**Kick-off memo: mini ducted toy quadcopter for brick figures**

Our brick-toy customers want a palm-sized ducted quadcopter that flies one of their figures around a living room. It is sold for ages 14 and up. We plan 200,000 a year.

**Targets**
- Size: within 95 × 95 mm in plan and 35 mm high without the figure, to suit the retail tray.
- Mass: 23 g ready to fly, without the figure, so that it hits softly.
- Payload: one 3.5 g figure, placed in the middle, with room for a small brick in front of it and behind it. It must still climb near the end of a flight.
- Flight time: 0.08 h (4.8 minutes) of mixed flying, at a mean of 11.5 W.
- Rotor speed: our safety assessment covers rotors rated at up to 60,000 rpm unloaded at 3.7 V.
- Reach: 50 m in the open.
- Handling: a thumb pressing a figure on gives 10 N downward on one stud under it, with the aircraft on a table.
- Use: indoors and dry, with frequent bumps into walls and furniture.
- Care: the user changes the battery and the propellers by hand, without tools.
- Cost: aim for 9 dollars ex works, without transmitter, charger and box.

**What it must fit**
- Toy-brick figures and bricks: studs 4.85 mm across and 1.8 mm high, on an 8 mm grid.
- Our present transmitter, on 2.4 GHz.
- Our present charger, for a single 3.7 V lithium polymer cell. We will make its lead to suit whichever plug you choose.

Layout, materials, processes and suppliers are open. Tell me early if a target can't be held, and which one you would relax.

The designer's answer:

## What 23 g and a figure ask of four rotors

Four small motors and a cell for five minutes already come to about 17 g, so I don't count on reaching 23 g. I size the lift for 28 g plus the 3.5 g figure.

- Hover: 0.0315 kg × 9.81 / 4 = 0.077 N a rotor.
- Energy: 11.5 W × 0.08 h = 0.92 Wh. A 260 mAh cell at 3.7 V holds 0.96 Wh.
- Thumb: 10 N on a stud, about 32 times the flying weight. This load sizes the structure under the cover.
- Walls: the duct rims take the first hit.

## Where 95 by 35 mm goes

| Choice | Alternative | Why it loses | Taken |
|---|---|---|---|
| Duct size | 43 mm rims, which fill the 95 mm with a 9 mm gap between them | a ring of the same section gives (21.5/18.5)³ = 1.6 times as much | 37 mm rims, axes 46 mm apart |
| Battery place | under the motors' feet | with the rest as it is, cell 7, swelling 1 and floor 0.8 mm make 27.8 into 36.6 mm | between the motors |
| Motor | brushless | four three-phase drivers, against one transistor each; the 9 dollars decide | brushed, coreless |
| Drive | geared | a gear pair and a second shaft at each corner, for a propeller that the duct keeps small | direct |
| Battery plug | small 2 A type | a hover draws about 2.9 A | BT2.0, 9 A |

From the table upward the stack is cell, flight board, cover and figure. The motor sockets are also the feet. The cell lies at 6.5 mm, and its cage ends in skids 2.5 mm above the table.

## Getting lift from a 30.5 mm propeller

The duct throat is 32 mm across at its lower edge and opens slightly upward. At blade height this leaves 0.85 mm round the tips. The upper 3 mm widen into an inlet. Since the duct limits the diameter, I use four broad blades, up to 5.4 mm wide in plan.

The motor is a 7 × 16 mm type with a 0.9 ohm winding, rated at 60,000 rpm unloaded at 3.7 V. It gives 0.56 mN m an ampere.

| Each rotor axis | Needed | Available |
|---|---|---|
| Torque in a hover | (0.98 − 0.11 A) × 0.56 = 0.49 mN m | 0.5 mN m rated, only 2% above an estimate; the windings' heat over a whole flight is to be measured |
| Torque at full throttle | (1.6 − 0.11 A) × 0.56 = 0.83 mN m | above the rating, so in short bursts only; 2.2 stalled |
| Propeller's grip on the shaft | 2.2 mN m, stalled | 13 N × 0.4 mm = 5.2 mN m |
| Motor's hold in the frame | 13 N, when a propeller is pulled off | about 22 N |

The 13 N and 22 N are estimates still to be tested, also after long storage, since PP creeps. They are in the right order: the propeller comes off before the motor does. The motor's own two bronze bushes carry the shaft, and their life needs a test.

I estimate a total lift of 53 g on a full cell and 37 g at 3.5 V with hot windings, against 31.5 g to carry. That is enough to climb late in the flight, but it needs a thrust stand.

## A thumb on the studs

The cover has 2 × 3 studs, so the figure stands on the middle pair with a row free at each end. Four legs under the roof stand on two rails of the frame, at x = ±9.3 mm. The load bypasses the flight board.

With 10 N on a middle stud, at x = 4 mm, the nearer pair of legs takes 10 × 13.3 / 18.6 = 7.2 N, or 3.6 N each. The rail below bends with 3.6 N × 6.6 mm = 24 N mm. At 0.75 mm wide and 5.6 mm deep, it sees about 6 MPa. The duct walls and struts pass the load on to the feet and work harder: I estimate 19 MPa and 1.2 mm of sag. The skids catch a heavier thumb.

## One frame that moulds without slides

Separate ducts would need joints, which add mass and labour. One moulding holds the ducts, sockets, rails, board posts and battery cage.

- **Material.** The battery latch is a tongue 1.1 mm thick and 7.4 mm long, and it must drop 1.6 mm. As a simple cantilever it strains by 1.5 × 1.1 × 1.6 / 7.4² = 4.8% at each battery change. That points to PP rather than ABS.
- **Mould.** The cost aim calls for a plain two-plate mould. Windows in the sockets let the steel reach the catches that snap over the motors, and the cage is two open hoops joined by a spine. Faces where steel closes on steel lean by 3°, and slim walls by 0.6°.
- **Ducts.** Their walls are 0.7 mm, the thinnest I expect to fill. Round its outer side each rim carries a flange against bumps, 5 mm wide and 0.8 mm thick.

| Piece | Material | Process |
|---|---|---|
| Frame | PP | injection moulding, no slides |
| Cover | ABS, for firm and accurate studs | injection moulding, two side pins for the snap holes |
| Propellers, two of each hand | PP | injection moulding |
| Flight board, 0.8 mm | FR4 | etched, placed and reflowed |
| Battery pad | foam | cut on a steel-rule die |

Motors, cell, connectors, grommets and screws are bought.

## Keeping the gyro quiet and the wires out of the blades

The board is a cross that fits between the ducts. It floats in four silicone grommets, since the gyro would otherwise feel every motor directly. The front post is 18 mm from the middle and the rear one 21.3 mm, so the board fits only facing forward.

Each motor's twisted pair leaves the can's foot, climbs the socket, passes an open clip and follows the inner strut below the blades to a keyed plug under the board. The two power leads pass on either side of the rear screw to a socket behind the cell. This plug is the only switch. A quarter wave of antenna wire, 30 mm, lies under the plastic cover.

The motor plugs are rated at 2 A. Flight needs at most 1.6 A, but a stalled motor draws 4.1 A. The firmware therefore stops all the motors when one draws twice its usual current for 0.2 s. A 7 A fuse guards against short circuits.

## From bare frame to first hover

1. Drop each motor's plug through its socket, press the motor in and hook its leads into the clip.
2. Fit pad and grommets to the soldered board, set it on the posts and drive four screws from above.
3. Plug in the motors from below, then snap on the cover.
4. Press on the propellers. One pip marks an anticlockwise propeller and two a clockwise one, with as many dimples under the motor's foot.
5. Slide the cell in from behind until it latches, and plug it in.

The cover does not reach over the ducts, so propellers change with it in place. To change the cell, the user pulls the plug and presses the latch down with a fingernail.

## Check against the brief

| Target | Verdict |
|---|---|
| 95 × 95 mm | Met: 2 × (23 + 18.5 + 5) = 93 mm each way, over the rim flanges |
| 35 mm high | Met: 27.8 mm over the studs |
| 23 g | Missed: about 28 g, of which the motors are 4 × 2.55 = 10.2 g |
| Figure and bricks | Stud sizes met: 4.85 mm across, 1.8 mm high, 8 mm apart; grip to be tested |
| Climb near the end | To be tested: 37 g estimated against 31.5 g |
| 0.08 h at 11.5 W | To be tested: 0.96 / 11.5 = 0.083 h, with hardly any reserve; a hover with the figure takes 2.9 × 3.7 = 10.7 W of the 11.5 W. A shortfall would call for a larger cell |
| 60,000 rpm rating | Met, at the limit: the motor is rated at 60,000 rpm at 3.7 V, which its order must name as the maximum |
| 50 m reach with the present transmitter | To be tested; the board's radio must also speak the transmitter's protocol, which I need from you |
| Present charger | Met for the cell's type, a single 3.7 V lithium polymer; the charging current is to be checked for 260 mAh, and the charger's lead needs a BT2.0 connector |
| 10 N on a stud | To be tested |
| Bumps | Missed by my estimate: a blade rubs in a bump at about 0.7 m/s with the figure on, see below |
| Indoors and dry | Nothing is sealed, which dry rooms allow |
| Changes by hand | No tools needed; forces and latch life to be tested |
| 9 dollars | Not costed: prices and labour must be added up before tooling; brushed motors, direct drive and a frame mould without slides serve it |
| 200,000 a year | Moulded and die-cut pieces suit it; output to be tested in a pilot run |

I would relax the mass target. Motors and cell take most of it, and thinner duct walls may not fill. Would 28 g still hit softly enough for you?

The rims are the weak spot. I estimate that 10 N on a plain rim between the outer struts would push it in by 2.2 mm, so a blade would rub from about 4 N. Half of 4 N × 0.85 mm is 1.7 mJ, which 28 g carry at only 0.35 m/s. Hence the flanges: 5 mm is as wide as the 95 mm allow with 1 mm to spare a side, and the four add about 0.8 g.

Against this bending the plain ring's section has about 2 mm⁴, and the flange by itself adds 0.8 × 5³ / 12 = 8.3 mm⁴. Together that is five times as much, so a blade rubs from about 20 N if the struts give little. Half of 20 N × 0.85 mm is 8.5 mJ, which 28 g carry at 0.8 m/s, and 31.5 g with the figure at 0.7 m/s. In a faster bump a blade still rubs, and a hard crash can crease a ring; the model has no remedy for that yet. Before release I must work out what the struts give and how fast the aircraft may fly, and test the rims against a wall at that speed. If it is too slow for a living room, the flanges must become thicker or the propellers smaller, which costs mass or lift. The stall cut-off stays, to save the motor.

design.py (build123d, millimetres) builds the pieces and their assembly, and ends with product, the parts list, where each made piece names the folder of its shop programs. Its other words: bodies: what moves as one, the first standing still; joins: how the copies of a body hold; joints: a tree, each at 0 in the pose drawn; after: joints that move first; holds_by: the pair that keeps a setting, or hand, or load; loose: taken away before the rest moves; cables: drawn only; order: each copy with the way it comes from, and how far; show: about six seconds of the product at work; comes_out: pulls right out; in_place: wound, tied or threaded where it sits; limbs: a latch, tab or flap that bends as part of its piece; yearly: how many are made in a year; spec: the ratings, loads, sizes and flows of such a product; drives: what moves each axis; tools: tool points with their payload; balances: it walks, flies, swims or balances. Part 1 of 2:

FILE: design.py
"""Four ducted 716 coreless motors on a 65 mm diagonal, under a cover with six brick studs."""
import functools
from math import copysign, cos, degrees, hypot, pi, radians, sin, sqrt, tan

from build123d import *


# Rotors
ARM = 23  # each axis from the middle, in X and in Y
CORNERS = {"front left": (-1, 1), "front right": (1, 1), "rear right": (1, -1), "rear left": (-1, -1)}
BLADE_ANGLE = {"front left": 48.5, "front right": 16.5, "rear right": 39, "rear left": 45.5}
AXES = [(sx * ARM, sy * ARM) for sx, sy in CORNERS.values()]

# Frame
WALL = 0.8
DUCT_WALL = 0.7  # the least that fills in PP
DRAFT = 1
SLIM_DRAFT = 0.6  # on slim walls, and in the motor sockets
SHUT_OFF = 3  # draft where steel closes on steel
DECK_Z = 14.5  # underside of ducts, struts and bars
RIM_Z = 22.5
RIM_R = 18.5
RIM_LAND = 0.6
RIM_FLAT = 0.5
RIM_EDGE_R = 0.2
FLANGE_W, FLANGE_T = 5, 0.8  # round each rim's outer side, which meets the walls
FLANGE_BACK = 12  # it ends this far behind the duct's axis, past both outer struts
THROAT_R = 16
DUCT_DRAFT = 1.5
INLET_H = 3
INLET_BLEND = 2.5
LIP_Z = RIM_Z - RIM_LAND
STRUT_W = 2
STRUT_H = 0.9
HAUNCH_L, HAUNCH_H = 7, 2.1  # the outer struts deepen toward the duct's wall
WEB_T, WEB_H = 0.8, 3.5  # under each strut, deepest at the socket
STRUT_ANGLES = (0, 120)  # outer struts of the front right duct
LEAD_STRUT_ANGLE = 240
LEAD_STRUT_W = 2.2
LEAD_STRUT_H = 1.3
ROOT_L, ROOT_H = 0.4, 2.7  # that strut's raised root on the duct's wall
EYE_END, EYE_SIDE, EYE_BAR = 8.7, 2.45, 1.1
EYE_WINDOW = (-0.2, 1.65)  # across the strut; it runs on through the socket's ring, and lets the motor's leads pass
CLIP_AT, CLIP_W, CLIP_GAP, CLIP_MOUTH = 6.6, 1.4, 1.5, 0.7  # open wire clip under the eye
SOCKET_R = 4.3
SOCKET_DRAFT = 0.8
SOCKET_TOP = 17.3
SOCKET_GRIP = 6.9  # in the strap at the can's foot, and over the catches at its top, for the 7 mm can of a 716 motor
CATCH_W, CATCH_ANGLE = 2, -17  # at the window's top; from the lead strut, beside the leads' slot
NIB = 0.3  # each catch snaps this far over the can's shoulder
SOCKET_LEAD_IN = 0.3
WINDOW_Z = 10.3
STRAP_W = 4.2  # at the floor
STRAP_T = 0.8
FOOT_R = 0.8
BAR_T = 0.75
BAR_TOP = 17.5
SIDE_POST, NOSE_POST, TAIL_POST = 17.2, 18, 21.3  # unequal, so that the board fits one way round
POSTS = [(SIDE_POST, 0), (0, NOSE_POST), (-SIDE_POST, 0), (0, -TAIL_POST)]
POST_D, PILOT_D = 2.4, 1
SEAT_D, SEAT_T, SEAT_Z = 4, 0.6, 18  # each post's shoulder, under its grommet
STOP_X, STOP_W, STOP_H, STOP_L = 4.6, 2.9, 3.7, 5  # the battery's two stops under the front bar
PEG_D, PEG_Z, PEG_TIP = 1.5, 17.2, 20.9
PEG_RAMP, PEG_LAND = 1.15, 0.3
CAGE_HALF, CAGE_FLOOR = 8.8, 6.5  # 0.3 beside the cell, and 1 above it for swelling
HOOP_Y, HOOP_W, HOOP_CORNER_R = 6.3, 3.6, 1.2
SPINE_W, SPINE_T = 5, 1.1  # under the cell, from hoop to hoop and on as the latch's tongue
HOOK_H, HOOK_PLAY, HOOK_LAND, HOOK_RAMP = 1.6, 0.15, 0.4, 2.4  # the ramp ends below the floor and leads the cell in
RAIL_X = CAGE_HALF + WALL / 2 + 0.1  # over the hoops' sides
KEEL_H = 2.6  # the rails are deeper along the cage
SKID_Z, SKID_ROOT, SKID_TIP = 2.5, 3.4, 1.2  # they meet the table when a thumb presses hard on the studs
ROOF_Y = 14  # the rails' ends; at the rear a bar keeps the cell down, and is open above the latch
PIP_D, PIP_H, PIP_AT, PIP_PITCH = 0.6, 0.1, 1.7, 1.2

# Cover
COVER_L, COVER_W = 54, 42
COVER_Z, COVER_TOP = 23.3, 26
COVER_WALL = 0.9
COVER_SIDE_R = 18.6
COVER_DRAFT = 1.5
BEVEL = 1.4
COVER_CORNER_R, COVER_EDGE_R = 0.5, 0.4
STUD_D, STUD_H, STUD_PITCH = 4.85, 1.8, 8  # toy-brick (LEGO system) studs
STUD_EDGE_R = 0.25
STUD_CORE_D = 3
TAB_ROOT_W, TAB_END_W, TAB_END_Z = 6, 4.4, 14.9
TAB_T = 1.15
TAB_HOLE_D = 2.2
TAB_HOLE_Z = PEG_Z + 0.25  # its lower edge passes 0.1 under the peg
TAB_LEAD_IN = 0.45
GUSSET_L = 13
LEG_Y, LEG_T = 6.9, 1.1  # four legs stand on the rails, and reach from LEG_Y out to the rims
LEG_LEAD_IN, LEG_LEAD_H = 1.1, 2  # their tapered ends centre the cover between the rims
SHORT_LEG_L, LEG_PLAY = 1.6, 0.3  # over the screws' heads

# Propeller
PROP_D = 30.5
PROP_Z = 17.8
BLADES = 4
HUB_D, HUB_H, DOME_H = 7.1, 6.8, 2.9
HUB_WALL, HUB_BOSS_D = 0.7, 2.3
PROP_BORE, PROP_GRIP = 0.9, 0.76  # three flats in the bore grip the 0.8 mm motor shaft with about 13 N
VENT_D = 0.6  # above the shoulder that the shaft stops on
BORE_LEAD_IN = 0.4
TIP_CORNER_R = 0.9
TIP_TRIM = [(0, -1.7), (16.5, -2.1), (16.5, 1.45), (0, 8.4)]  # just outside the edges; its corners round the tip
CAMBER = 0.07
BLADE = [(1.5, -1.15, 0.5, 1.5, 3.8, 0.7), (2.8, -1.25, 0.5, 2.55, 3.9, 0.7), (4.3, -1.35, 0.5, 3.35, 3.7, 0.7), (6.4, -1.5, 0.5, 3.85, 3.3, 0.7),
         (8.5, -1.6, 0.5, 3.8, 2.95, 0.7), (10.5, -1.75, 0.55, 3.45, 2.65, 0.7), (12.5, -1.85, 0.6, 2.95, 2.4, 0.7), (14.5, -2.0, 0.7, 2.2, 2.15, 0.7),
         (16.5, -2.1, 0.8, 1.3, 1.9, 0.7)]
# Blade section: share of the chord from the trailing edge, share of the thickness
AEROFOIL = [(0, 0.55), (0.15, 0.88), (0.35, 1), (0.55, 1), (0.75, 1), (0.9, 0.88), (1, 0.55)]

# Motor, size 716
MOTOR_D, MOTOR_L = 7, 16
CAN_WALL = 0.35
CAP_D, CAP_FLANGE, CAP_H, CAP_ROOM_D = 6.8, 1.2, 2.8, 4.8
TUBE_D, TUBE_Z, TUBE_PROUD = 2.2, 4.6, 0.2
BUSH_D, BUSH_L, BUSH_PLAY = 1.6, 1.5, 0.03
MAGNET_D, MAGNET_L = 4.9, 10
CUP_D, CUP_WALL, CUP_Z, CUP_L, CUP_HUB = 6, 0.4, 3.2, 11.4, 1
COMMUTATOR_D, COMMUTATOR_Z = 1.4, 1.3
BRUSH_T, BRUSH_H, BRUSH_Z = 0.15, 0.6, 1.8
SHAFT_D, SHAFT_Z, SHAFT_OUT = 0.8, 0.8, 5
MOTOR_Z = STRAP_T

# Flight board, on four rubber grommets
GROMMET_D, GROMMET_WAIST, GROMMET_FLANGE, GROMMET_SQUEEZE = 4.3, 3.4, 0.8, 0.1  # each flange is 0.1 thicker when free
BOARD_Z, BOARD_T = SEAT_Z + GROMMET_FLANGE, 0.8
POST_TOP = BOARD_Z + BOARD_T + GROMMET_FLANGE
BOARD_SIDE_R = 18.9
BOARD_TIP, BOARD_MOUTH = 1.5, 2.4  # beyond each post; the grommets are pushed in through the mouths
BOARD_WAIST = (8.2, 6.4)  # cut away beyond this point, round the cover's legs
BOARD_CORNER_R = 0.8
POWER_PADS = {"+": (2.9, -16.2), "-": (-2.9, -16.2)}  # the leads pass on both sides of the tail's screw
ANTENNA_PAD = (-0.3, 15)
ANTENNA_HOLE, POWER_PAD_HOLE = 0.6, 1.0
SCREW_D, SCREW_PITCH, SCREW_L, SCREW_HEAD_D, SCREW_HEAD_H = 1.2, 0.5, 4, 2.2, 0.9
SCREW_WASHER_D, SCREW_WASHER_T = 3.6, 0.25

# Motor connectors under the board: Molex PicoBlade, 1.25 mm pitch, header 53047-0210 and housing 51021-0200
HEADER_AT = (12.6, 3.4)  # between the pins, front right; the others are mirrored
HEADER_PITCH, HEADER_W, HEADER_T, HEADER_H, HEADER_WALL, HEADER_OFFSET = 1.25, 4.25, 3.2, 4.2, 0.4, 0.45
HEADER_HOLE, HEADER_PIN_D, HEADER_PIN_L, HEADER_TAIL = 0.5, 0.4, 2, 2.3
HOUSING_L, HOUSING_PROUD, HOUSING_KEY_W = 3.95, 1, 1.6

# Battery, pad and power connector
BATTERY_L, BATTERY_W, BATTERY_H = 33, 17, 7
BATTERY_FRONT = NOSE_POST - BAR_T / 2
BATTERY_BACK = BATTERY_FRONT - BATTERY_L
BATTERY_EDGE_R, BATTERY_NOSE_R, BATTERY_CAP_R = 2, 1, 0.3  # the stiff cap that holds the plug is what the latch bears on
PAD_L, PAD_W, PAD_H, PAD_CORNER_R = 13, 10, 7.1, 0.5  # squeezed by 25%, and by 35% over a swollen cell
PAD_Y, PAD_RAMP_L, PAD_RAMP_H = -4, 6, 3  # the cell slides in under it
PLUG_PITCH, PIN_D, PIN_L, CONTACT_D = 2, 1, 3, 1.4  # BT2.0: two round 1 mm pins in sleeves
POLES = {"+": PLUG_PITCH / 2, "-": -PLUG_PITCH / 2}
PLUG_W, PLUG_T, PLUG_L, PLUG_BASE, PLUG_KEY = 5, 2.4, 3.5, 1, 0.6
JACK_W, JACK_T, JACK_L, JACK_CORNER_R = 6.4, 3.8, 6.5, 0.6
PLUG_Z = CAGE_FLOOR + 4
BEAD_D, BEAD_H = 2.4, 1.2  # keeps a power lead from bending at its solder
MOTOR_WIRE_D, POWER_WIRE_D, ANTENNA_D = 0.5, 1.2, 0.6
LEAD_TWISTS = 1.5  # on each straight run
LEAD_BOW = 1.3  # the rear left pair lies beside its strut
ANTENNA_RISE, ANTENNA_RUN = 3.5, 24.5

ON_BASE = (Align.CENTER, Align.CENTER, Align.MIN)


def lean(height, angle=DRAFT):
    return height * tan(radians(angle))


def level(z):
    return Plane.XY.offset(z)


def in_four_corners(shape):
    """A feature of the front right duct, drawn about its axis, at all four ducts."""
    right = Pos(ARM, ARM) * shape
    front = [right, right.mirror(Plane.YZ)]
    return front + [one.mirror(Plane.XZ) for one in front]


def duct_ring():
    """One duct about its axis: a straight throat under a conical inlet, whose lip is trimmed later."""
    knee_z = RIM_Z - INLET_H
    knee_r = THROAT_R + lean(knee_z - DECK_Z, DUCT_DRAFT)
    slope = (RIM_R - RIM_FLAT - knee_r) / INLET_H
    with BuildPart() as ring:
        with BuildSketch(Plane.XZ) as section:
            Polygon((THROAT_R, DECK_Z), (THROAT_R + DUCT_WALL, DECK_Z), (knee_r + DUCT_WALL, knee_z - DUCT_WALL / 3), (RIM_R + slope * RIM_LAND, RIM_Z),
                    (RIM_R - RIM_FLAT, RIM_Z), (knee_r, knee_z), align=None)
            fillet([v for v in section.vertices() if abs(v.Y - knee_z) < WALL], INLET_BLEND)
        revolve(axis=Axis.Z)
    return ring.part


def rim_flange():
    """The front right rim's flange, about that duct's axis; it starts inside the rim's wall."""
    inner, outer, top = RIM_R - RIM_FLAT, RIM_R + FLANGE_W, RIM_Z - 2 * RIM_EDGE_R
    with BuildPart() as flange:
        with BuildSketch(Plane.XZ) as section:
            Polygon((inner, top - FLANGE_T), (outer, top - FLANGE_T), (outer, top), (inner, top), align=None)
            fillet(section.vertices().group_by(Axis.X)[-1], FLANGE_T / 3)
        revolve(axis=Axis.Z)
        with BuildSketch(level(BAR_TOP)):
            with Locations((-FLANGE_BACK, -FLANGE_BACK)):
                Rectangle(2 * outer, 2 * outer, align=Align.MIN)
        extrude(amount=RIM_Z - BAR_TOP, taper=SHUT_OFF, mode=Mode.INTERSECT)
    return flange.part


def rim_cone():
    """The cone of a rim's outer land, carried down to the tops of the bars."""
    low, high = BAR_TOP - 1, RIM_Z + 2
    return Pos(0, 0, low) * Solid.make_cone(RIM_R + lean(LIP_Z - low, SHUT_OFF), RIM_R - lean(high - LIP_Z, SHUT_OFF), high - low)


def air_way():
    """A duct's inside, out to the middle of its wall."""
    mid = THROAT_R + DUCT_WALL / 2
    with BuildPart() as way:
        with BuildSketch(Plane.XZ):
            Polygon((0, DECK_Z), (mid, DECK_Z), (mid, RIM_Z - INLET_H - WALL / 4), (RIM_R - RIM_FLAT / 4, RIM_Z), (0, RIM_Z), align=None)
        revolve(axis=Axis.Z)
    return way.part


def catch_band():
    """The two catches' width, across the socket above its windows."""
    with BuildPart() as band:
        with BuildSketch(level(WINDOW_Z)):
            Rectangle(3 * SOCKET_R, CATCH_W, rotation=CATCH_ANGLE)
        extrude(amount=SOCKET_TOP - WINDOW_Z, taper=SHUT_OFF)
    return band.part


def motor_catches():
    """A rib above each window grips the can's upper end, and its nib snaps over the shoulder."""
    grip, tip, shoulder = SOCKET_GRIP / 2, MOTOR_D / 2 - NIB, MOTOR_Z + MOTOR_L + CAN_WALL / 3
    neck = shoulder - grip + tip
    with BuildPart() as catches:
        with BuildSketch(Plane.XZ):
            Polygon((grip + lean(neck - WINDOW_Z, SLIM_DRAFT), WINDOW_Z), (SOCKET_R, WINDOW_Z), (SOCKET_R, shoulder + SOCKET_R - tip), (tip, shoulder), (grip, neck), align=None)
        revolve(axis=Axis.Z)
        add(catch_band(), mode=Mode.INTERSECT)
    return catches.part


def lead_slot():
    """The leads' way down through the socket's ring, in line with the eye's window."""
    with BuildPart() as slot:
        with BuildSketch(level(DECK_Z), mode=Mode.PRIVATE) as plan:
            with Locations((0, EYE_WINDOW[0])):
                Rectangle(SOCKET_R + WALL / 2, EYE_WINDOW[1] - EYE_WINDOW[0], align=Align.MIN)
        extrude(plan.sketch, amount=SOCKET_TOP - DECK_Z)
        extrude(plan.sketch, amount=WINDOW_Z - DECK_Z, taper=SHUT_OFF)
    return slot.part


def motor_seat():
    """The room for a motor and its leads: a drafted bore that grips the can's foot, less the catches."""
    floor = SOCKET_GRIP / 2 - lean(CAP_FLANGE, SLIM_DRAFT)
    mouth = floor + lean(SOCKET_TOP - SOCKET_LEAD_IN - STRAP_T, SLIM_DRAFT)
    with BuildPart() as seat:
        with BuildSketch(Plane.XZ):
            Polygon((0, STRAP_T), (floor, STRAP_T), (mouth, SOCKET_TOP - SOCKET_LEAD_IN), (mouth + SOCKET_LEAD_IN / 2, SOCKET_TOP), (0, SOCKET_TOP), align=None)
        revolve(axis=Axis.Z)
        add(motor_catches(), mode=Mode.SUBTRACT)
        add(lead_slot())
    return seat.part


def strap_wedge(height=WINDOW_Z):
    """What two windows leave of a socket's lower part; the lead strut runs along X."""
    top = STRAP_W / 2 + lean(height, SHUT_OFF)
    with BuildPart() as wedge:
        with BuildSketch(Plane.XZ):
            Polygon((-STRAP_W / 2, 0), (STRAP_W / 2, 0), (top, height), (-top, height), align=None)
        extrude(amount=2 * SOCKET_R, both=True)
    return wedge.part


def strut_web(offset):
    """The web under a strut that runs along X."""
    with BuildPart() as web:
        with BuildSketch(level(DECK_Z)):
            with Locations((0, offset)):
                Rectangle(THROAT_R + 1, WEB_T, align=(Align.MIN, Align.CENTER))
        extrude(amount=-WEB_H, taper=SLIM_DRAFT)
        with BuildSketch(Plane.XZ):
            Polygon((0, DECK_Z - WEB_H), (SOCKET_R, DECK_Z - WEB_H), (THROAT_R + DUCT_WALL, DECK_Z), (0, DECK_Z), align=None)
        extrude(amount=STRUT_W, both=True, mode=Mode.INTERSECT)
    return web.part


def outer_strut():
    """A strut along X, with a haunch where the duct's load enters."""
    reach, top = THROAT_R + DUCT_WALL / 2, DECK_Z + STRUT_H
    with BuildPart() as strut:
        with BuildSketch(Plane.XZ):
            Polygon((0, DECK_Z), (reach, DECK_Z), (reach, DECK_Z + HAUNCH_H), (reach - HAUNCH_L, top), (0, top), align=None)
        extrude(amount=STRUT_W / 2, both=True)
    return strut.part


def clip_block():
    """The wire clip beside the lead strut's web, before its throat is cut; the strut runs along X."""
    start = EYE_WINDOW[0] + CLIP_MOUTH
    with BuildPart() as block:
        with BuildSketch(level(DECK_Z)):
            with Locations((CLIP_AT, start)):
                Rectangle(CLIP_W, EYE_SIDE - start, align=(Align.CENTER, Align.MIN))
        extrude(amount=-(CLIP_GAP + WALL), taper=SHUT_OFF)
    return block.part


def motor_mount():
    """Socket, foot strap, three struts and wire clip of the front right duct, about its axis."""
    reach = THROAT_R + DUCT_WALL / 2
    outer_struts = [angle - LEAD_STRUT_ANGLE for angle in STRUT_ANGLES]
    with BuildPart() as mount:
        # Socket, with two windows above its strap
        with BuildSketch(Plane.XZ) as section:
            Polygon((0, 0), (SOCKET_R - lean(DECK_Z, SOCKET_DRAFT), 0), (SOCKET_R, DECK_Z), (SOCKET_R - lean(SOCKET_TOP - DECK_Z, SLIM_DRAFT), SOCKET_TOP), (0, SOCKET_TOP), align=None)
            fillet(section.vertices().group_by(Axis.Y)[0].sort_by(Axis.X)[-1], FOOT_R)
        revolve(axis=Axis.Z)
        add(Pos(0, 0, WINDOW_Z / 2) * Box(3 * SOCKET_R, 3 * SOCKET_R, WINDOW_Z, mode=Mode.PRIVATE) - strap_wedge(), mode=Mode.SUBTRACT)
        # Outer struts
        add([outer_strut().rotate(Axis.Z, angle) for angle in outer_struts])
        # Lead strut with its raised root, and the eye that bridges the slot in the socket's ring
        with BuildSketch(level(DECK_Z)):
            Rectangle(reach, LEAD_STRUT_W, align=(Align.MIN, Align.CENTER))
            Rectangle(EYE_END, EYE_SIDE, align=Align.MIN)
            with Locations((0, EYE_WINDOW[0])):
                Rectangle(EYE_END - EYE_BAR, EYE_WINDOW[1] - EYE_WINDOW[0], align=Align.MIN, mode=Mode.SUBTRACT)
        extrude(amount=LEAD_STRUT_H)
        with BuildSketch(Plane.XZ):
            Polygon((THROAT_R - ROOT_L, DECK_Z + LEAD_STRUT_H), (reach, DECK_Z + LEAD_STRUT_H), (reach, DECK_Z + ROOT_H), (THROAT_R - ROOT_L / 4, DECK_Z + ROOT_H), align=None)
        extrude(amount=LEAD_STRUT_W / 2, both=True)
        # Wire clip, and the webs
        add(clip_block())
        with Locations((CLIP_AT, EYE_WINDOW[1], DECK_Z)):
            Box(1.2 * CLIP_W, LEAD_STRUT_W, CLIP_GAP, align=(Align.CENTER, Align.MAX, Align.MAX), mode=Mode.SUBTRACT)
        add([strut_web((WEB_T - LEAD_STRUT_W) / 2), *(strut_web(0).rotate(Axis.Z, angle) for angle in outer_struts)])
        add(motor_seat(), mode=Mode.SUBTRACT)
    return mount.part.rotate(Axis.Z, LEAD_STRUT_ANGLE)


def hoop_block(half_width, floor):
    """One hoop of the battery cage, filled: half_width wide at the battery's underside, from floor up to the bars' tops."""
    base = CAGE_FLOOR - WALL
    with BuildPart() as block:
        for z in (floor, BAR_TOP):
            with BuildSketch(level(z)):
                Rectangle(2 * (half_width + lean(z - CAGE_FLOOR)), HOOP_W + 2 * lean(z - base, SHUT_OFF))
        loft(ruled=True)
        fillet(block.edges().group_by(Axis.Z)[0].filter_by(Axis.Y), HOOP_CORNER_R + half_width - CAGE_HALF)
    return block.part


def spine_block():
    """The room above the spine and its latch, from the ramp's tip up to the bars' tops."""
    tip, low = BATTERY_BACK - HOOK_PLAY - HOOK_LAND - HOOK_RAMP, CAGE_FLOOR + HOOK_H - HOOK_RAMP - WALL
    with BuildPart() as block:
        with BuildSketch(level(low)):
            with Locations((0, tip)):
                Rectangle(SPINE_W, HOOP_Y + HOOP_W / 4 - tip, align=(Align.CENTER, Align.MIN))
        extrude(amount=BAR_TOP - low, taper=-SHUT_OFF)
    return block.part


def spine():
    """The strip under the cell. Its free end is the latch: a square hook behind the cell, and a ramp that a fingernail presses down."""
    hook, top, under = BATTERY_BACK - HOOK_PLAY, CAGE_FLOOR + HOOK_H, CAGE_FLOOR - SPINE_T
    crest = hook - HOOK_LAND
    with BuildPart() as strip:
        with BuildSketch(Plane.YZ):
            Polygon((HOOP_Y + HOOP_W / 4, CAGE_FLOOR - WALL), (HOOP_Y, CAGE_FLOOR), (hook, CAGE_FLOOR), (hook, top), (crest, top), (crest - top + under, under), (HOOP_Y - HOOP_W / 2, under), align=None)
        extrude(amount=SPINE_W, both=True)
        add(spine_block(), mode=Mode.INTERSECT)
    return strip.part


def bar_span(offset):
    """Length of a bar that runs from duct wall to duct wall, offset from the middle."""
    return 2 * (ARM - sqrt((THROAT_R + WALL / 4) ** 2 - (ARM - abs(offset)) ** 2))


def centre_bars():
    """Bars and rails between the ducts, as high as the gussets that their ends make under the inlets."""
    with BuildPart() as bars:
        with BuildSketch(level(DECK_Z)):
            for x, y in [*POSTS, (RAIL_X, 0), (-RAIL_X, 0), (0, -ROOF_Y)]:
                with Locations((x, y)):
                    Rectangle(bar_span(x + y) + BAR_T, BAR_T, rotation=90 * (y == 0))
        extrude(amount=RIM_Z - RIM_LAND / 2 - DECK_Z, taper=-DRAFT)
        with Locations(*AXES):
            add(air_way(), mode=Mode.SUBTRACT)
        add(spine_block(), mode=Mode.SUBTRACT)
    return bars.part


def between_ducts(width):
    """The room above the bars and outside the rims."""
    with BuildPart() as room:
        with BuildSketch(level(BAR_TOP)):
            Rectangle(width, width)
        extrude(amount=RIM_Z + 1 - BAR_TOP, taper=-SHUT_OFF)
        with Locations(*AXES):
            add(rim_cone(), mode=Mode.SUBTRACT)
    return room.part


def keel():
    """The deeper part of the right-hand rail."""
    with BuildPart() as one:
        with BuildSketch(level(DECK_Z)):
            with Locations((RAIL_X, 0)):
                Rectangle(BAR_T, 2 * ROOF_Y + 1)
        extrude(amount=-KEEL_H, taper=SLIM_DRAFT)
        with BuildSketch(Plane.YZ):
            end = HOOP_Y + HOOP_W / 2
            Polygon((-end, DECK_Z - KEEL_H), (end, DECK_Z - KEEL_H), (ROOF_Y, DECK_Z), (-ROOF_Y, DECK_Z), align=None)
        extrude(amount=ARM, mode=Mode.INTERSECT)
    return one.part


def skid():
    """The fin under a hoop's right-hand corner, in line with its side."""
    outer, top = CAGE_HALF + WALL, CAGE_FLOOR + HOOP_CORNER_R
    with BuildPart() as fin:
        with BuildSketch(level(top)):
            with Locations((outer, 0)):
                Rectangle(SKID_ROOT + 1, WEB_T, align=(Align.MAX, Align.CENTER))
        extrude(amount=SKID_Z - top, taper=SLIM_DRAFT)
        with BuildSketch(Plane.XZ) as side:
            Polygon((outer - SKID_ROOT, top), (outer - SKID_ROOT, CAGE_FLOOR - WALL / 2), (outer - SKID_TIP - WALL / 2, SKID_Z), (outer - WALL / 2, SKID_Z), (outer - WALL / 8, top), align=None)
            fillet(side.vertices().group_by(Axis.Y)[0], SKID_TIP / 3)
        extrude(amount=WALL, both=True, mode=Mode.INTERSECT)
    return fin.part


def battery_stop():
    """The right-hand stop: an apron under the front bar, backed by a gusset under the duct's wall."""
    face, foot, slim = BATTERY_FRONT, DECK_Z - STOP_H, lean(STOP_H, SLIM_DRAFT)
    with BuildPart() as stop:
        with BuildSketch(Plane.XZ):
            Polygon((THROAT_R + slim, foot), (THROAT_R + DUCT_WALL - slim, foot), (THROAT_R + DUCT_WALL, DECK_Z), (THROAT_R, DECK_Z), align=None)
        revolve(axis=Axis.Z)
        with BuildSketch(level(DECK_Z)):
            with Locations((STOP_X - ARM, face - ARM)):
                Rectangle(STOP_W, BAR_T, align=Align.MIN)
        extrude(amount=-STOP_H, taper=SLIM_DRAFT)
        with BuildSketch(Plane.YZ):
            with Locations((face - ARM, 0)):
                Polygon((slim, foot), (BAR_T, foot), (STOP_L, DECK_Z), (0, DECK_Z), align=None)
        extrude(amount=-ARM, mode=Mode.INTERSECT)
    return Pos(ARM, ARM) * stop.part


def peg():
    """The right-hand peg: a ramp over all that the tab can land on, and a square catch below."""
    with BuildPart() as one:
        with BuildSketch(Plane.YZ.offset(SIDE_POST)):
            with Locations((0, PEG_Z)):
                Circle(PEG_D / 2)
        extrude(amount=PEG_TIP - SIDE_POST)
        with BuildSketch(Plane.XZ):
            with Locations((PEG_TIP, PEG_Z - PEG_D / 2 + PEG_LAND)):
                Polygon((0, 0), (0, 2 * (PEG_D - PEG_LAND)), (-2 * PEG_RAMP, 2 * (PEG_D - PEG_LAND)), align=None)
        extrude(amount=PEG_D, both=True, mode=Mode.SUBTRACT)
    return one.part


def post():
    """A board post: it stands through its grommet, and the screw seats on its top."""
    stem, seat = POST_D / 2, SEAT_D / 2
    with BuildPart() as one:
        with BuildSketch(Plane.XZ):
            Polygon((0, DECK_Z), (stem, DECK_Z), (stem + lean(SEAT_T, SHUT_OFF), PEG_Z - PEG_D), (seat - lean(SEAT_T, SHUT_OFF), SEAT_Z - SEAT_T), (seat, SEAT_Z), (stem, SEAT_Z),
                    (stem - lean(POST_TOP - SEAT_Z, SLIM_DRAFT), POST_TOP - WALL / 3), (stem - WALL / 4, POST_TOP), (0, POST_TOP), align=None)
        revolve(axis=Axis.Z)
    return one.part


def pilot_hole():
    """The hole in which a screw forms its thread, with its lead-in."""
    pilot = PILOT_D / 2
    with BuildPart() as hole:
        with BuildSketch(Plane.XZ):
            Polygon((0, DECK_Z), (pilot - lean(POST_TOP - DECK_Z, SLIM_DRAFT), DECK_Z), (pilot, POST_TOP - SCREW_PITCH / 2), (SCREW_D / 2, POST_TOP), (0, POST_TOP), align=None)
        revolve(axis=Axis.Z)
    return hole.part


def clockwise(corner):
    return CORNERS[corner][0] != CORNERS[corner][1]


@functools.cache
def make_frame():
    with BuildPart() as frame:
        with Locations(*AXES):
            add(duct_ring())
        add(centre_bars())
        add(between_ducts(4 * ARM), mode=Mode.SUBTRACT)
        fillet(frame.edges().group_by(Axis.Z)[-1], RIM_EDGE_R)
        add(in_four_corners(rim_flange()))
        add(in_four_corners(motor_mount()))
        for corner, axis in zip(CORNERS, AXES):
            with Locations(axis), GridLocations(0, PIP_PITCH, 1, 1 + clockwise(corner)):
                Cone(PIP_D / 2 + PIP_H, PIP_D / 2, PIP_H, align=ON_BASE, mode=Mode.SUBTRACT)
        # Battery cage: two hoops under the rails, four skids, the spine with its latch, and two stops
        add([keel(), keel().mirror(Plane.YZ)])
        with GridLocations(0, 2 * HOOP_Y, 1, 2):
            add([skid(), skid().mirror(Plane.YZ)])
            add(hoop_block(CAGE_HALF + WALL, CAGE_FLOOR - WALL))
            add(hoop_block(CAGE_HALF, CAGE_FLOOR), mode=Mode.SUBTRACT)
        add([spine(), battery_stop(), battery_stop().mirror(Plane.YZ)])
        # Pegs for the cover's tabs
        add([peg(), peg().rotate(Axis.Z, 180)])
        # Board posts with their pilot holes
        with Locations(*POSTS):
            add(post())
            add(pilot_hole(), mode=Mode.SUBTRACT)
    return frame.part


def cover_outline(inset, corner_r):
    """The cover's cross, inset from its skirt."""
    with BuildSketch() as outline:
        Rectangle(COVER_W - 2 * inset, COVER_L - 2 * inset)
        with GridLocations(2 * ARM, 2 * ARM, 2, 2):
            Circle(COVER_SIDE_R + inset, mode=Mode.SUBTRACT)
        with GridLocations(2 * ARM, 2 * ARM + COVER_SIDE_R, 2, 2):
            Rectangle(2 * (COVER_SIDE_R + inset), COVER_SIDE_R, mode=Mode.SUBTRACT)
        fillet([v for v in outline.vertices() if abs(abs(v.Y) - ARM) > 1], corner_r)
    return outline.sketch


def cover_body(wall):
    """The cover's skirt and bevel, filled; with a wall, the room inside."""
    knee = COVER_TOP - BEVEL - wall * tan(radians(22.5))
    skirt = wall + lean(knee - COVER_Z, COVER_DRAFT)
    with BuildPart() as body:
        for z, inset in ((COVER_Z, wall), (knee, skirt), (COVER_TOP - wall, skirt + COVER_TOP - wall - knee)):
            with BuildSketch(level(z)):
                add(cover_outline(inset, COVER_CORNER_R))
        loft(ruled=True)
        fillet(body.edges().group_by(Axis.Z)[-1], COVER_EDGE_R)
    return body.part


@functools.cache
def make_cover():
    roof = COVER_TOP - COVER_WALL
    with BuildPart() as cover:
        add(cover_body(0))
        add(cover_body(COVER_WALL), mode=Mode.SUBTRACT)
        # Studs, cored from below
        with BuildSketch(level(COVER_TOP)):
            with GridLocations(STUD_PITCH, STUD_PITCH, 2, 3):
                Circle(STUD_D / 2)
        extrude(amount=STUD_H)
        fillet(cover.edges().group_by(Axis.Z)[-1], STUD_EDGE_R)
        with BuildSketch(level(roof)):
            with GridLocations(STUD_PITCH, STUD_PITCH, 2, 3):
                Circle(STUD_CORE_D / 2)
        extrude(amount=STUD_H, taper=COVER_DRAFT, mode=Mode.SUBTRACT)
        # Four legs stand on the frame, clear of the board; short ones back the long arms, and gussets the tabs
        add(in_four_corners(cover_leg()))
        with BuildSketch(level(roof + COVER_WALL / 5)):
            with Locations((0, NOSE_POST), (0, -TAIL_POST)):
                Rectangle(LEG_T, SHORT_LEG_L)
        extrude(amount=POST_TOP + SCREW_HEAD_H + LEG_PLAY - roof - COVER_WALL / 5, taper=SLIM_DRAFT)
        add([tab_gusset(), tab_gusset().rotate(Axis.Z, 180)])
        add([cover_tab(), cover_tab().rotate(Axis.Z, 180)])
    return cover.part


def cover_tab():
    """The right-hand snap tab, with its lead-in and the hole for the peg."""
    outer, inner, slim = COVER_W / 2, COVER_W / 2 - TAB_T, lean(COVER_Z - TAB_END_Z, SLIM_DRAFT)
    root = COVER_TOP - BEVEL
    with BuildPart() as tab:
        with BuildSketch(Plane.YZ.offset(inner)) as face:
            Polygon((-TAB_END_W / 2, TAB_END_Z), (TAB_END_W / 2, TAB_END_Z), (TAB_ROOT_W / 2, root), (-TAB_ROOT_W / 2, root), align=None)
            fillet(face.vertices().group_by(Axis.Y)[0], TAB_END_W / 3)
            with Locations((0, TAB_HOLE_Z)):
                Circle(TAB_HOLE_D / 2, mode=Mode.SUBTRACT)
        extrude(amount=TAB_T)
        with BuildSketch(Plane.XZ):
            Polygon((inner + TAB_LEAD_IN, TAB_END_Z), (outer - slim, TAB_END_Z), (outer, COVER_Z), (outer - TAB_T / 2, root), (inner, root), (inner + slim, TAB_END_Z + 2 * TAB_LEAD_IN), align=None)
        extrude(amount=TAB_ROOT_W, both=True, mode=Mode.INTERSECT)
    return tab.part


def tab_gusset():
    """A rib from the right-hand tab in along the roof, so that the tab keeps its hold."""
    top, foot, tab = COVER_TOP - 0.8 * COVER_WALL, POST_TOP + SCREW_HEAD_H + LEG_PLAY, COVER_W / 2 - TAB_T / 2
    with BuildPart() as gusset:
        with BuildSketch(level(top)):
            Rectangle(COVER_W, COVER_WALL)
        extrude(amount=foot - top, taper=SLIM_DRAFT)
        with BuildSketch(Plane.XZ):
            Polygon((tab - GUSSET_L, top), (SIDE_POST, foot), (tab, foot), (tab, COVER_TOP - BEVEL), (tab - BEVEL, top), align=None)
        extrude(amount=COVER_WALL, both=True, mode=Mode.INTERSECT)
    return gusset.part


def cover_leg():
    """The front right leg, about that duct's axis: a rib over the rail, whose tapered outer edge slides down the rim."""
    top, knee = COVER_TOP - 0.8 * COVER_WALL, BAR_TOP + LEG_LEAD_H
    edge = COVER_SIDE_R + lean(COVER_Z - knee, SHUT_OFF)
    with BuildPart() as leg:
        with BuildSketch(level(top)):
            with Locations((RAIL_X - ARM, LEG_Y - ARM)):
                Rectangle(LEG_T, ROOF_Y - LEG_Y, align=(Align.CENTER, Align.MIN))
        extrude(amount=BAR_TOP - top, taper=SLIM_DRAFT)
        with BuildSketch(Plane.XZ):
            Polygon((0, BAR_TOP), (edge + LEG_LEAD_IN, BAR_TOP), (edge, knee), (COVER_SIDE_R, COVER_Z), (COVER_SIDE_R + COVER_WALL / 2, COVER_Z),
                    (COVER_SIDE_R + COVER_WALL / 2, COVER_TOP - BEVEL), (COVER_SIDE_R + COVER_WALL / 2 + BEVEL, COVER_TOP), (0, COVER_TOP), align=None)
        revolve(axis=Axis.Z, mode=Mode.SUBTRACT)
    return leg.part


def blade_line(station, side):
    """Points from trailing to leading edge at one station: side 1 the upper face, -1 the lower, 0 the camber line."""
    _, y0, z0, y1, z1, thick = station
    chord = hypot(y1 - y0, z1 - z0)
    steep = chord / (y1 - y0)
    return [(y0 + s * (y1 - y0), z0 + s * (z1 - z0) + 4 * CAMBER * chord * s * (1 - s) + side * share * thick * steep / 2) for s, share in AEROFOIL]


def blade():
    """One anticlockwise blade along +X."""
    with BuildPart() as one:
        for station in BLADE:
            upper, lower = blade_line(station, 1), blade_line(station, -1)
            with BuildSketch(Plane.YZ.offset(station[0])):
                with BuildLine():
                    Spline(*upper)
                    Line(upper[-1], lower[-1])
                    Spline(*lower[::-1])
                    Line(lower[0], upper[0])
                make_face()
        loft()
        # Tip, with rounded corners
        with BuildSketch(level(-1)) as plan:
            Polygon(*TIP_TRIM, align=None)
            Circle(PROP_D / 2, mode=Mode.INTERSECT)
            fillet([v for v in plan.vertices() if v.X > 0 and abs(v.Y) > TIP_CORNER_R], TIP_CORNER_R)
        extrude(amount=HUB_H, mode=Mode.INTERSECT)
    return one.part


def hub_hollow():
    """The ring-shaped room in the hub, round the shaft's boss."""
    inner, outer, shoulder = HUB_BOSS_D / 2, HUB_D / 2 - HUB_WALL, HUB_H - DOME_H
    with BuildPart() as hollow:
        with BuildSketch(Plane.XZ) as section:
            Polygon((inner, 0), (outer, 0), (outer - lean(shoulder), shoulder + HUB_WALL), (inner + lean(HUB_H), HUB_H - 1.2 * HUB_WALL), align=None)
            fillet(section.vertices().sort_by(Axis.Y)[2:], HUB_WALL / 2)
        revolve(axis=Axis.Z)
    return hollow.part


def shaft_hole():
    """The bore with its three flats and lead-in, the shoulder that sets the propeller's height, and the vent."""
    bore, vent, tip = PROP_BORE / 2, VENT_D / 2, MOTOR_Z + MOTOR_L + SHAFT_OUT - PROP_Z
    with BuildPart() as hole:
        with BuildSketch(Plane.XZ):
            Polygon((0, 0), (bore, 0), (bore, tip - bore + vent), (vent, tip), (vent, HUB_H + 1), (0, HUB_H + 1), align=None)
        revolve(axis=Axis.Z)
        with BuildSketch():
            RegularPolygon(PROP_GRIP / 2, 3, major_radius=False)
        extrude(amount=HUB_H + 1, mode=Mode.INTERSECT)
        Cone(vent + BORE_LEAD_IN, vent, BORE_LEAD_IN, align=ON_BASE)
    return hole.part


def pip(turn):
    """A low cone on the hub's dome."""
    top = HUB_H - DOME_H + DOME_H * sqrt(1 - (2 * PIP_AT / HUB_D) ** 2) + 2 * PIP_H
    return Solid.make_cone(PIP_D / 2, PIP_D / 2 + PIP_H, HUB_WALL, Plane(origin=(PIP_AT, 0, top), z_dir=(0, 0, -1))).rotate(Axis.Z, turn)


@functools.cache
def make_propeller_ccw():
    shoulder = HUB_H - DOME_H
    with BuildPart() as propeller:
        with BuildSketch(Plane.XZ):
            with Locations((0, shoulder)):
                Ellipse(HUB_D / 2, DOME_H)
            Rectangle(HUB_D / 2, shoulder, align=Align.MIN)
            Rectangle(HUB_D, HUB_H + 1, align=Align.MIN, mode=Mode.INTERSECT)
        revolve(axis=Axis.Z)
        with PolarLocations(0, BLADES):
            add(blade())
        add(pip(0))
        add(hub_hollow(), mode=Mode.SUBTRACT)
        add(shaft_hole(), mode=Mode.SUBTRACT)
    return propeller.part


@functools.cache
def make_propeller_cw():
    with BuildPart() as propeller:
        add(make_propeller_ccw().mirror(Plane.XZ))
        add(pip(degrees(PIP_PITCH / PIP_AT)))
    return propeller.part


def sleeve(outer_d, inner_d, z0, z1):
    with BuildPart() as tube:
        with BuildSketch(level(z0)):
            Circle(outer_d / 2)
            Circle(inner_d / 2, mode=Mode.SUBTRACT)
        extrude(amount=z1 - z0)
    return tube.part


def make_motor_can():
    """The steel can and the bearing tube that is fixed in its closed end."""
    with BuildPart() as can:
        add(sleeve(MOTOR_D, TUBE_D, CAP_FLANGE, MOTOR_L))
        fillet(can.edges().group_by(Axis.Z)[-1].sort_by(SortBy.RADIUS)[-1], CAN_WALL)
        Cylinder(MOTOR_D / 2 - CAN_WALL, MOTOR_L - CAN_WALL, align=ON_BASE, mode=Mode.SUBTRACT)
        add(sleeve(TUBE_D, BUSH_D, TUBE_Z, MOTOR_L + TUBE_PROUD))
    return can.part


def make_motor_magnet():
    return sleeve(MAGNET_D, TUBE_D, TUBE_Z, TUBE_Z + MAGNET_L)


def make_motor_bush():
    return sleeve(BUSH_D, SHAFT_D + BUSH_PLAY, 0, BUSH_L)


def make_motor_cap():
    with BuildPart() as cap:
        Cylinder(CAP_D / 2, CAP_FLANGE, align=ON_BASE)
        Cylinder(MOTOR_D / 2 - CAN_WALL, CAP_H, align=ON_BASE)
        with Locations((0, 0, SHAFT_Z)):
            Cylinder(CAP_ROOM_D / 2, CAP_H, align=ON_BASE, mode=Mode.SUBTRACT)
    return cap.part


def make_motor_brush():
    """A spring strip from the cap's wall to the commutator."""
    with BuildPart() as brush:
        with BuildSketch(level(BRUSH_Z)):
            with Locations((-COMMUTATOR_D / 2, COMMUTATOR_D / 2)):
                Rectangle(CAP_ROOM_D, BRUSH_T, align=Align.MIN)
            Circle(CAP_ROOM_D / 2, mode=Mode.INTERSECT)
        extrude(amount=BRUSH_H)
    return brush.part


def make_motor_rotor():
    """The cup winding on its hub and commutator."""
    with BuildPart() as rotor:
        add(sleeve(CUP_D, CUP_D - 2 * CUP_WALL, CUP_Z, CUP_Z + CUP_L))
        add(sleeve(CUP_D, SHAFT_D, CUP_Z, CUP_Z + CUP_HUB))
        add(sleeve(COMMUTATOR_D, SHAFT_D, COMMUTATOR_Z, CUP_Z))
    return rotor.part


def make_motor_shaft():
    with BuildPart() as shaft:
        with Locations((0, 0, SHAFT_Z)):
            Cylinder(SHAFT_D / 2, MOTOR_L + SHAFT_OUT - SHAFT_Z, align=ON_BASE)
        chamfer(shaft.edges().filter_by(GeomType.CIRCLE), SHAFT_D / 8)
    return shaft.part


def board_outline():
    """A cross whose sides clear the rims and the cover's legs, with an open notch for a grommet in each tip."""
    with BuildSketch() as outline:
        with Locations((0, (NOSE_POST - TAIL_POST) / 2)):
            Rectangle(2 * (SIDE_POST + BOARD_TIP), NOSE_POST + TAIL_POST + 2 * BOARD_TIP)
        with Locations(*AXES):
            Circle(BOARD_SIDE_R, mode=Mode.SUBTRACT)
        with GridLocations(2 * BOARD_WAIST[0] + ARM, 2 * BOARD_WAIST[1] + ARM, 2, 2):
            Rectangle(ARM, ARM, mode=Mode.SUBTRACT)
        fillet(outline.vertices(), BOARD_CORNER_R)
        for place in post_places(0):
            with Locations(place):
                Circle(GROMMET_WAIST / 2, mode=Mode.SUBTRACT)
                Rectangle(GROMMET_D, BOARD_MOUTH, align=(Align.MIN, Align.CENTER), mode=Mode.SUBTRACT)
    return outline.sketch


def post_places(z):
    """The four posts, each with its X pointing outward."""
    return [Location((x, y, z), (0, 0, 90 * k)) for k, (x, y) in enumerate(POSTS)]


def header_pin(corner, pole):
    """Pin 1, the plus, is the inner one."""
    (sx, sy), (x, y) = CORNERS[corner], HEADER_AT
    return sx * x, sy * (y + HEADER_PITCH / 2 * (-1 if pole == "+" else 1))


def make_board():
    with BuildPart() as board:
        with BuildSketch():
            add(board_outline())
            with Locations(*(header_pin(corner, pole) for corner in CORNERS for pole in "+-")):
                Circle(HEADER_HOLE / 2, mode=Mode.SUBTRACT)
            with Locations(ANTENNA_PAD):
                Circle(ANTENNA_HOLE / 2, mode=Mode.SUBTRACT)
            with Locations(*POWER_PADS.values()):
                Circle(POWER_PAD_HOLE / 2, mode=Mode.SUBTRACT)
        extrude(amount=BOARD_T)
    return board.part


def make_grommet():
    """As it is when free, with its groove on z = 0."""
    flange = GROMMET_FLANGE + GROMMET_SQUEEZE
    with BuildPart() as grommet:
        add(sleeve(GROMMET_D, POST_D, -flange, BOARD_T + flange))
        add(sleeve(GROMMET_D, GROMMET_WAIST, 0, BOARD_T), mode=Mode.SUBTRACT)
        rims = grommet.edges().filter_by(GeomType.CIRCLE).group_by(SortBy.RADIUS)[-1].sort_by(Axis.Z)
        fillet([rims[0], rims[-1]], flange / 2)
    return grommet.part


def make_screw():
    with BuildPart() as screw:
        with BuildSketch(Plane.XZ) as section:
            Polygon((0, -SCREW_L), (SCREW_D / 10, -SCREW_L), (SCREW_D / 2, 0.8 * SCREW_D - SCREW_L), (SCREW_D / 2, 0), (SCREW_WASHER_D / 2, 0), (SCREW_WASHER_D / 2, SCREW_WASHER_T),
                    (SCREW_HEAD_D / 2, SCREW_WASHER_T), (SCREW_HEAD_D / 2, SCREW_HEAD_H), (0, SCREW_HEAD_H), align=None)
            fillet(section.vertices().group_by(Axis.Y)[-1].sort_by(Axis.X)[-1], 0.4 * SCREW_HEAD_H)
        revolve(axis=Axis.Z)
        with BuildSketch(level(SCREW_HEAD_H)):
            for turn in (0, 90):
                Rectangle(SCREW_D, SCREW_D / 4, rotation=turn)
        extrude(amount=-0.6 * SCREW_HEAD_H, mode=Mode.SUBTRACT)
    return screw.part


def housing_section():
    """The motor plug's outline, with the rib that keys it; its contacts lie on the Y axis."""
    with BuildSketch() as section:
        with Locations((HEADER_OFFSET, 0)):
            Rectangle(HEADER_T - 2 * HEADER_WALL, HEADER_W - 2 * HEADER_WALL)
            Rectangle(HEADER_T / 2, HOUSING_KEY_W, align=(Align.MIN, Align.CENTER))
    return section.sketch


def make_header():
    """The motor's socket, mouth down, under a board whose underside is z = 0."""
    floor = HOUSING_L - HOUSING_PROUD - HEADER_H
    with BuildPart() as header:
        with BuildSketch():
            with Locations((HEADER_OFFSET, 0)):
                Rectangle(HEADER_T, HEADER_W)
        extrude(amount=-HEADER_H)
        with BuildSketch(level(floor)):
            add(housing_section())
        extrude(amount=-HEADER_H, mode=Mode.SUBTRACT)
        with BuildSketch(level(floor - HEADER_PIN_L)):
            with GridLocations(0, HEADER_PITCH, 1, 2):
                Circle(HEADER_PIN_D / 2)
        extrude(amount=HEADER_PIN_L - floor + HEADER_TAIL)
    return header.part


def make_housing():
    """The motor's plug, nose up, with its tail on z = 0."""
    with BuildPart() as housing:
        extrude(housing_section(), amount=HOUSING_L)
        with Locations((HEADER_OFFSET, 0)):
            Box(HEADER_T, HEADER_W, HOUSING_PROUD / 2, align=ON_BASE)
        with BuildSketch(level(HOUSING_L)):
            with GridLocations(0, HEADER_PITCH, 1, 2):
                Circle(HEADER_PIN_D / 2)
        extrude(amount=-HEADER_PIN_L, mode=Mode.SUBTRACT)
    return housing.part


def make_battery():
    with BuildPart() as battery:
        with BuildSketch(Plane.XZ):
            with Locations((0, BATTERY_H / 2)):
                RectangleRounded(BATTERY_W, BATTERY_H, BATTERY_EDGE_R)
        extrude(amount=BATTERY_L / 2, both=True)
        fillet(battery.faces().sort_by(Axis.Y)[-1].edges(), BATTERY_NOSE_R)
        fillet(battery.faces().sort_by(Axis.Y)[0].edges(), BATTERY_CAP_R)
    return battery.part


def pad_outline():
    """The pad from the side, as it is cut: its top on the X axis, its ramp toward -X."""
    return [(-PAD_L / 2, 0), (-PAD_L / 2, PAD_RAMP_H - PAD_H), (PAD_RAMP_L - PAD_L / 2, -PAD_H), (PAD_L / 2, -PAD_H), (PAD_L / 2, 0)]


def make_pad():
    with BuildPart() as pad:
        with BuildSketch() as outline:
            Polygon(*pad_outline(), align=None)
            fillet(outline.vertices(), PAD_CORNER_R)
        extrude(amount=PAD_W)
    return pad.part


def make_bead():
    """Set silicone round the foot of a power lead."""
    with BuildPart() as bead:
        add(sleeve(BEAD_D, POWER_WIRE_D, 0, BEAD_H))
        fillet(bead.edges().group_by(Axis.Z)[-1].sort_by(SortBy.RADIUS)[-1], BEAD_H / 3)
    return bead.part


def plug_section():
    """The battery plug's nose; two cut corners key it."""
    with BuildSketch() as section:
        Rectangle(PLUG_W, PLUG_T)
        chamfer(section.vertices().group_by(Axis.Y)[-1], PLUG_KEY)
    return section.sketch


def make_plug():
    """The plug that is fixed in the battery's end, nose along Z."""
    with BuildPart() as plug:
        with BuildSketch():
            RectangleRounded(JACK_W, JACK_T, JACK_CORNER_R)
        extrude(amount=PLUG_BASE)
        extrude(plug_section(), amount=PLUG_BASE + PLUG_L)
        with BuildSketch(level(PLUG_BASE + PLUG_L)):
            with GridLocations(PLUG_PITCH, 0, 2, 1):
                Circle(CONTACT_D / 2)
        extrude(amount=-PLUG_BASE - PLUG_L, mode=Mode.SUBTRACT)
    return plug.part


def make_contact():
    """One pole of the battery: a sleeve in its plug, whose foot stands on the protection board in the cell's cap."""
    with BuildPart() as contact:
        Cylinder(CONTACT_D / 2, PLUG_BASE + PLUG_L, align=ON_BASE)
        with Locations((0, 0, PLUG_BASE + PLUG_L - PIN_L)):
            Cylinder(PIN_D / 2, PIN_L, align=ON_BASE, mode=Mode.SUBTRACT)
    return contact.part


def make_pin():
    """One pole of the socket; its lead is soldered to its tail."""
    with BuildPart() as pin:
        with Locations((0, 0, PLUG_L - PIN_L)):
            Cylinder(PIN_D / 2, JACK_L - PLUG_L + PIN_L, align=ON_BASE)
        fillet(pin.edges().sort_by(Axis.Z)[0], PIN_D / 3)
    return pin.part


def make_jack():
    """The shrouded two-pin socket on the board's lead, with its mouth on z = 0."""
    with BuildPart() as jack:
        with BuildSketch():
            RectangleRounded(JACK_W, JACK_T, JACK_CORNER_R)
        extrude(amount=JACK_L)
        extrude(plug_section(), amount=PLUG_L, mode=Mode.SUBTRACT)
        with BuildSketch(level(PLUG_L)):
            with GridLocations(PLUG_PITCH, 0, 2, 1):
                Circle(PIN_D / 2)
        extrude(amount=JACK_L, mode=Mode.SUBTRACT)
    return jack.part


def at_header(corner, z):
    (sx, sy), (x, y) = CORNERS[corner], HEADER_AT
    return Location((sx * x, sy * y, z), (0, 0, 90 - 90 * sy))


def at_axis(corner, z, turn=0):
    return Location((CORNERS[corner][0] * ARM, CORNERS[corner][1] * ARM, z), (0, 0, turn))

def by_lead_strut(corner, along, across, z, way=False):
    """A point or direction, given along and across a duct's lead strut."""
    v = Vector(along, across, z).rotate(Axis.Z, LEAD_STRUT_ANGLE) + (Vector() if way else Vector(ARM, ARM))
    return [CORNERS[corner][0] * v.X, CORNERS[corner][1] * v.Y, v.Z]


def twisted(start, end, radius, phase):
    """Points and headings of one wire that winds about the line from start to end, a quarter turn apart; it begins and ends straight."""
    start, run, quarters = Vector(start), Vector(end) - Vector(start), round(4 * LEAD_TWISTS)
    step, across = run / (quarters + 2), Vector(0, 1, 0)
    normal = across.cross(run.normalized())
    way = []
    for k in range(quarters + 1):
        turn, winding = phase + k * pi / 2, 0 < k < quarters
        at = start + step * (k + (k > 0) + (k == quarters)) + (across * cos(turn) + normal * sin(turn)) * radius
        way.append((tuple(at), tuple(step + (normal * cos(turn) - across * sin(turn)) * (radius * pi / 2 * winding))))
    return way


def motor_lead(corner, pole):
    """One wire of a twisted pair: out of the end cap, up the socket, through the clip, along the strut, and round a slack loop up into its plug."""
    bend, radius, phase = 3.5 * MOTOR_WIRE_D, 0.53 * MOTOR_WIRE_D, pi * (pole == "-")
    low, run, tail = MOTOR_Z + CAP_FLANGE / 2, DECK_Z - CLIP_GAP / 2, BOARD_Z - HEADER_H - HOUSING_PROUD
    rise, in_slot = CAP_D / 2 + bend, sum(EYE_WINDOW) / 2
    bow = LEAD_BOW if corner == "rear left" else 0
    way = [((CAP_D / 2, in_slot + radius * cos(phase), low), (1, 0, 0))]
    way += twisted((rise, in_slot, low + bend), (rise, in_slot, run - bend), radius, phase)
    way += twisted((rise + bend, in_slot, run), (THROAT_R - bend / 2, in_slot + bow, run), radius, phase + 2 * pi * LEAD_TWISTS)
    through = [["frame", by_lead_strut(corner, *at), by_lead_strut(corner, *heading, way=True)] for at, heading in way]
    start, pin = Vector(*through[-1][1][:2], run - bend), Vector(*header_pin(corner, pole), run - bend)
    toward = (pin - start).normalized()
    loop = ((pin - start).length - bend) / 2
    way = [(start + toward * bend, (0, 0, -1)), (pin - toward * loop - Vector(0, 0, loop), toward), (pin, (0, 0, 1)), ((pin.X, pin.Y, tail + HOUSING_PROUD), (0, 0, 1))]
    through += [["frame", list(at), list(heading)] for at, heading in way]
    colours = {"+": "red", "-": "blue"} if clockwise(corner) else {"+": "white", "-": "black"}
    return {"d": MOTOR_WIRE_D, "finish": f"{colours[pole]} plastic", "through": through}


def power_lead(pole):
    """One pole of the board's 27 mm lead: up from its pad, back beside the tail's screw, down behind the board and forward into the socket."""
    (x, y), top, bend = POWER_PADS[pole], BOARD_Z + BOARD_T, 3.1 * POWER_WIRE_D
    pin, tail = POLES[pole], BATTERY_BACK - PLUG_BASE - JACK_L
    inside = copysign(SCREW_WASHER_D / 2 + ARM - COVER_SIDE_R - COVER_WALL, pin) / 2  # midway between screw and cover
    way = [("frame", [x, y, top], [0, 0, 1]), ("frame", [x, y - bend, top + bend], [0, -1, 0]), ("frame", [inside, tail, top + bend], [0, -1, 0]),
           ("frame", [inside, tail - bend, top], [0, 0, -1]), ("power socket", [pin, tail - bend, PLUG_Z + bend], [0, 0, -1]),
           ("power socket", [pin, tail, PLUG_Z], [0, 1, 0])]
    return {"d": POWER_WIRE_D, "finish": "red rubber" if pole == "+" else "black rubber", "through": [list(step) for step in way]}


def antenna():
    """A quarter wave of wire, 30 mm, laid back under the cover's roof."""
    (x, y), top = ANTENNA_PAD, BOARD_Z + BOARD_T
    way = [([x, y, top], [0, 0, 1]), ([x, y - ANTENNA_RISE, top + ANTENNA_RISE], [0, -1, 0]), ([x, y - ANTENNA_RISE - ANTENNA_RUN, top + ANTENNA_RISE], [0, -1, 0])]
    return {"d": ANTENNA_D, "finish": "grey plastic", "through": [["frame", *step] for step in way]}


if __name__ == "__main__":
    frame, cover, ccw, cw = make_frame(), make_cover(), make_propeller_ccw(), make_propeller_cw()
    can, magnet, bush, cap, brush = make_motor_can(), make_motor_magnet(), make_motor_bush(), make_motor_cap(), make_motor_brush()
    rotor, shaft, board, screw = make_motor_rotor(), make_motor_shaft(), make_board(), make_screw()
    battery, pad, plug, jack, bead = make_battery(), make_pad(), make_plug(), make_jack(), make_bead()
    grommet, header, housing, contact, pin = make_grommet(), make_header(), make_housing(), make_contact(), make_pin()
    assembly = Compound(children=[
        Location() * frame,  # Frame-1
        Location() * cover,  # Cover-1
        *[at_axis(c, PROP_Z, BLADE_ANGLE[c]) * cw for c in CORNERS if clockwise(c)],  # Propeller CW
        *[at_axis(c, PROP_Z, BLADE_ANGLE[c]) * ccw for c in CORNERS if not clockwise(c)],  # Propeller CCW
        *[at_axis(c, MOTOR_Z) * can for c in CORNERS],  # Motor can
        *[at_axis(c, MOTOR_Z) * magnet for c in CORNERS],  # Motor magnet
        *[at_axis(c, MOTOR_Z + z) * bush for c in CORNERS for z in (TUBE_Z, MOTOR_L + TUBE_PROUD - BUSH_L)],  # Motor bush
        *[at_axis(c, MOTOR_Z) * cap for c in CORNERS],  # Motor end cap
        *[at_axis(c, MOTOR_Z, turn) * brush for c in CORNERS for turn in (0, 180)],  # Motor brush
        *[at_axis(c, MOTOR_Z) * rotor for c in CORNERS],  # Motor rotor
        *[at_axis(c, MOTOR_Z) * shaft for c in CORNERS],  # Motor shaft
        Location((0, 0, BOARD_Z)) * board,  # Flight board-1
        *[at_header(c, BOARD_Z) * header for c in CORNERS],  # Motor socket
        *[at_header(c, BOARD_Z - HEADER_H - HOUSING_PROUD) * housing for c in CORNERS],  # Motor plug
        *[place * grommet for place in post_places(BOARD_Z)],  # Board grommet
        *[place * screw for place in post_places(POST_TOP)],  # Board screw
        Location((-PAD_W / 2, PAD_Y, BOARD_Z), (90, 90, 0)) * pad,  # Battery pad-1
        *[Location((x, y, BOARD_Z + BOARD_T)) * bead for x, y in POWER_PADS.values()],  # Lead relief
        Location((0, BATTERY_FRONT - BATTERY_L / 2, CAGE_FLOOR)) * battery,  # Battery-1
        Location((0, BATTERY_BACK, PLUG_Z), (90, 0, 0)) * plug,  # Battery plug-1
        Location((0, BATTERY_BACK - PLUG_BASE, PLUG_Z), (90, 0, 0)) * jack,  # Power socket-1
        *[Location((x, BATTERY_BACK, PLUG_Z), (90, 0, 0)) * contact for x in POLES.values()],  # Battery contact
        *[Location((x, BATTERY_BACK - PLUG_BASE, PLUG_Z), (90, 0, 0)) * pin for x in POLES.values()],  # Power pin
    ])

# 0.9 ohm winding, 60000 rpm unloaded. 31.5 g with the figure hover at 25400 rpm and 0.98 A a motor. After the drop in cell, plug and board (0.11 ohm),
# full throttle lifts 53 g on a full cell and 44 g at 3.7 V, and 37 g at 3.5 V with windings at 80 C.
MOTOR = "716 coreless brushed DC motor 7 x 16 mm, 3.7 V, 60000 rpm, 4.1 A stall"
MOTOR_CONNECTOR = "PicoBlade 1.25 mm keyed two-pin connector pair, 2 A"
BATTERY = "LiPo pouch cell 3.7 V 260 mAh 35C (0.96 Wh) with protection and BT2.0 plug"
POWER_CONNECTOR = "BT2.0 keyed two-pin socket on leads, 9 A lasting, 15 A peak"
NUMBER = {corner: k for k, corner in enumerate(CORNERS, 1)}
PROPELLER = {corner: f"Propeller {'CW' if clockwise(corner) else 'CCW'}-{(k + 1) // 2}" for corner, k in NUMBER.items()}
TURNING = {corner: [f"Motor rotor-{k}", f"Motor shaft-{k}"] for corner, k in NUMBER.items()}
STANDING = {corner: [f"Motor can-{k}", f"Motor magnet-{k}", f"Motor end cap-{k}", *(f"Motor {part}-{2 * k - n}" for part in ("bush", "brush") for n in (1, 0))]
            for corner, k in NUMBER.items()}
PACK = ["Battery-1", "Battery plug-1", "Battery contact-1", "Battery contact-2"]
POWER_SOCKET = ["Power socket-1", "Power pin-1", "Power pin-2"]
LATCH_ROOT, LATCH_TURN = -HOOP_Y - HOOP_W / 2, 12.5
UP, DOWN, BEHIND = [0, 0, 1], [0, 0, -1], [0, -1, 0]


def copies(piece, places):
    return [f"{piece}-{k}" for k in range(1, len(places) + 1)]


def spin(*turns):
    """Turns of each rotor in its own direction, in the order of CORNERS."""
    return {f"{corner} rotor": 360 * n for corner, n in zip(CORNERS, turns)}


product = {
    "name": "Mini ducted toy quadcopter",
    "yearly": 200000,
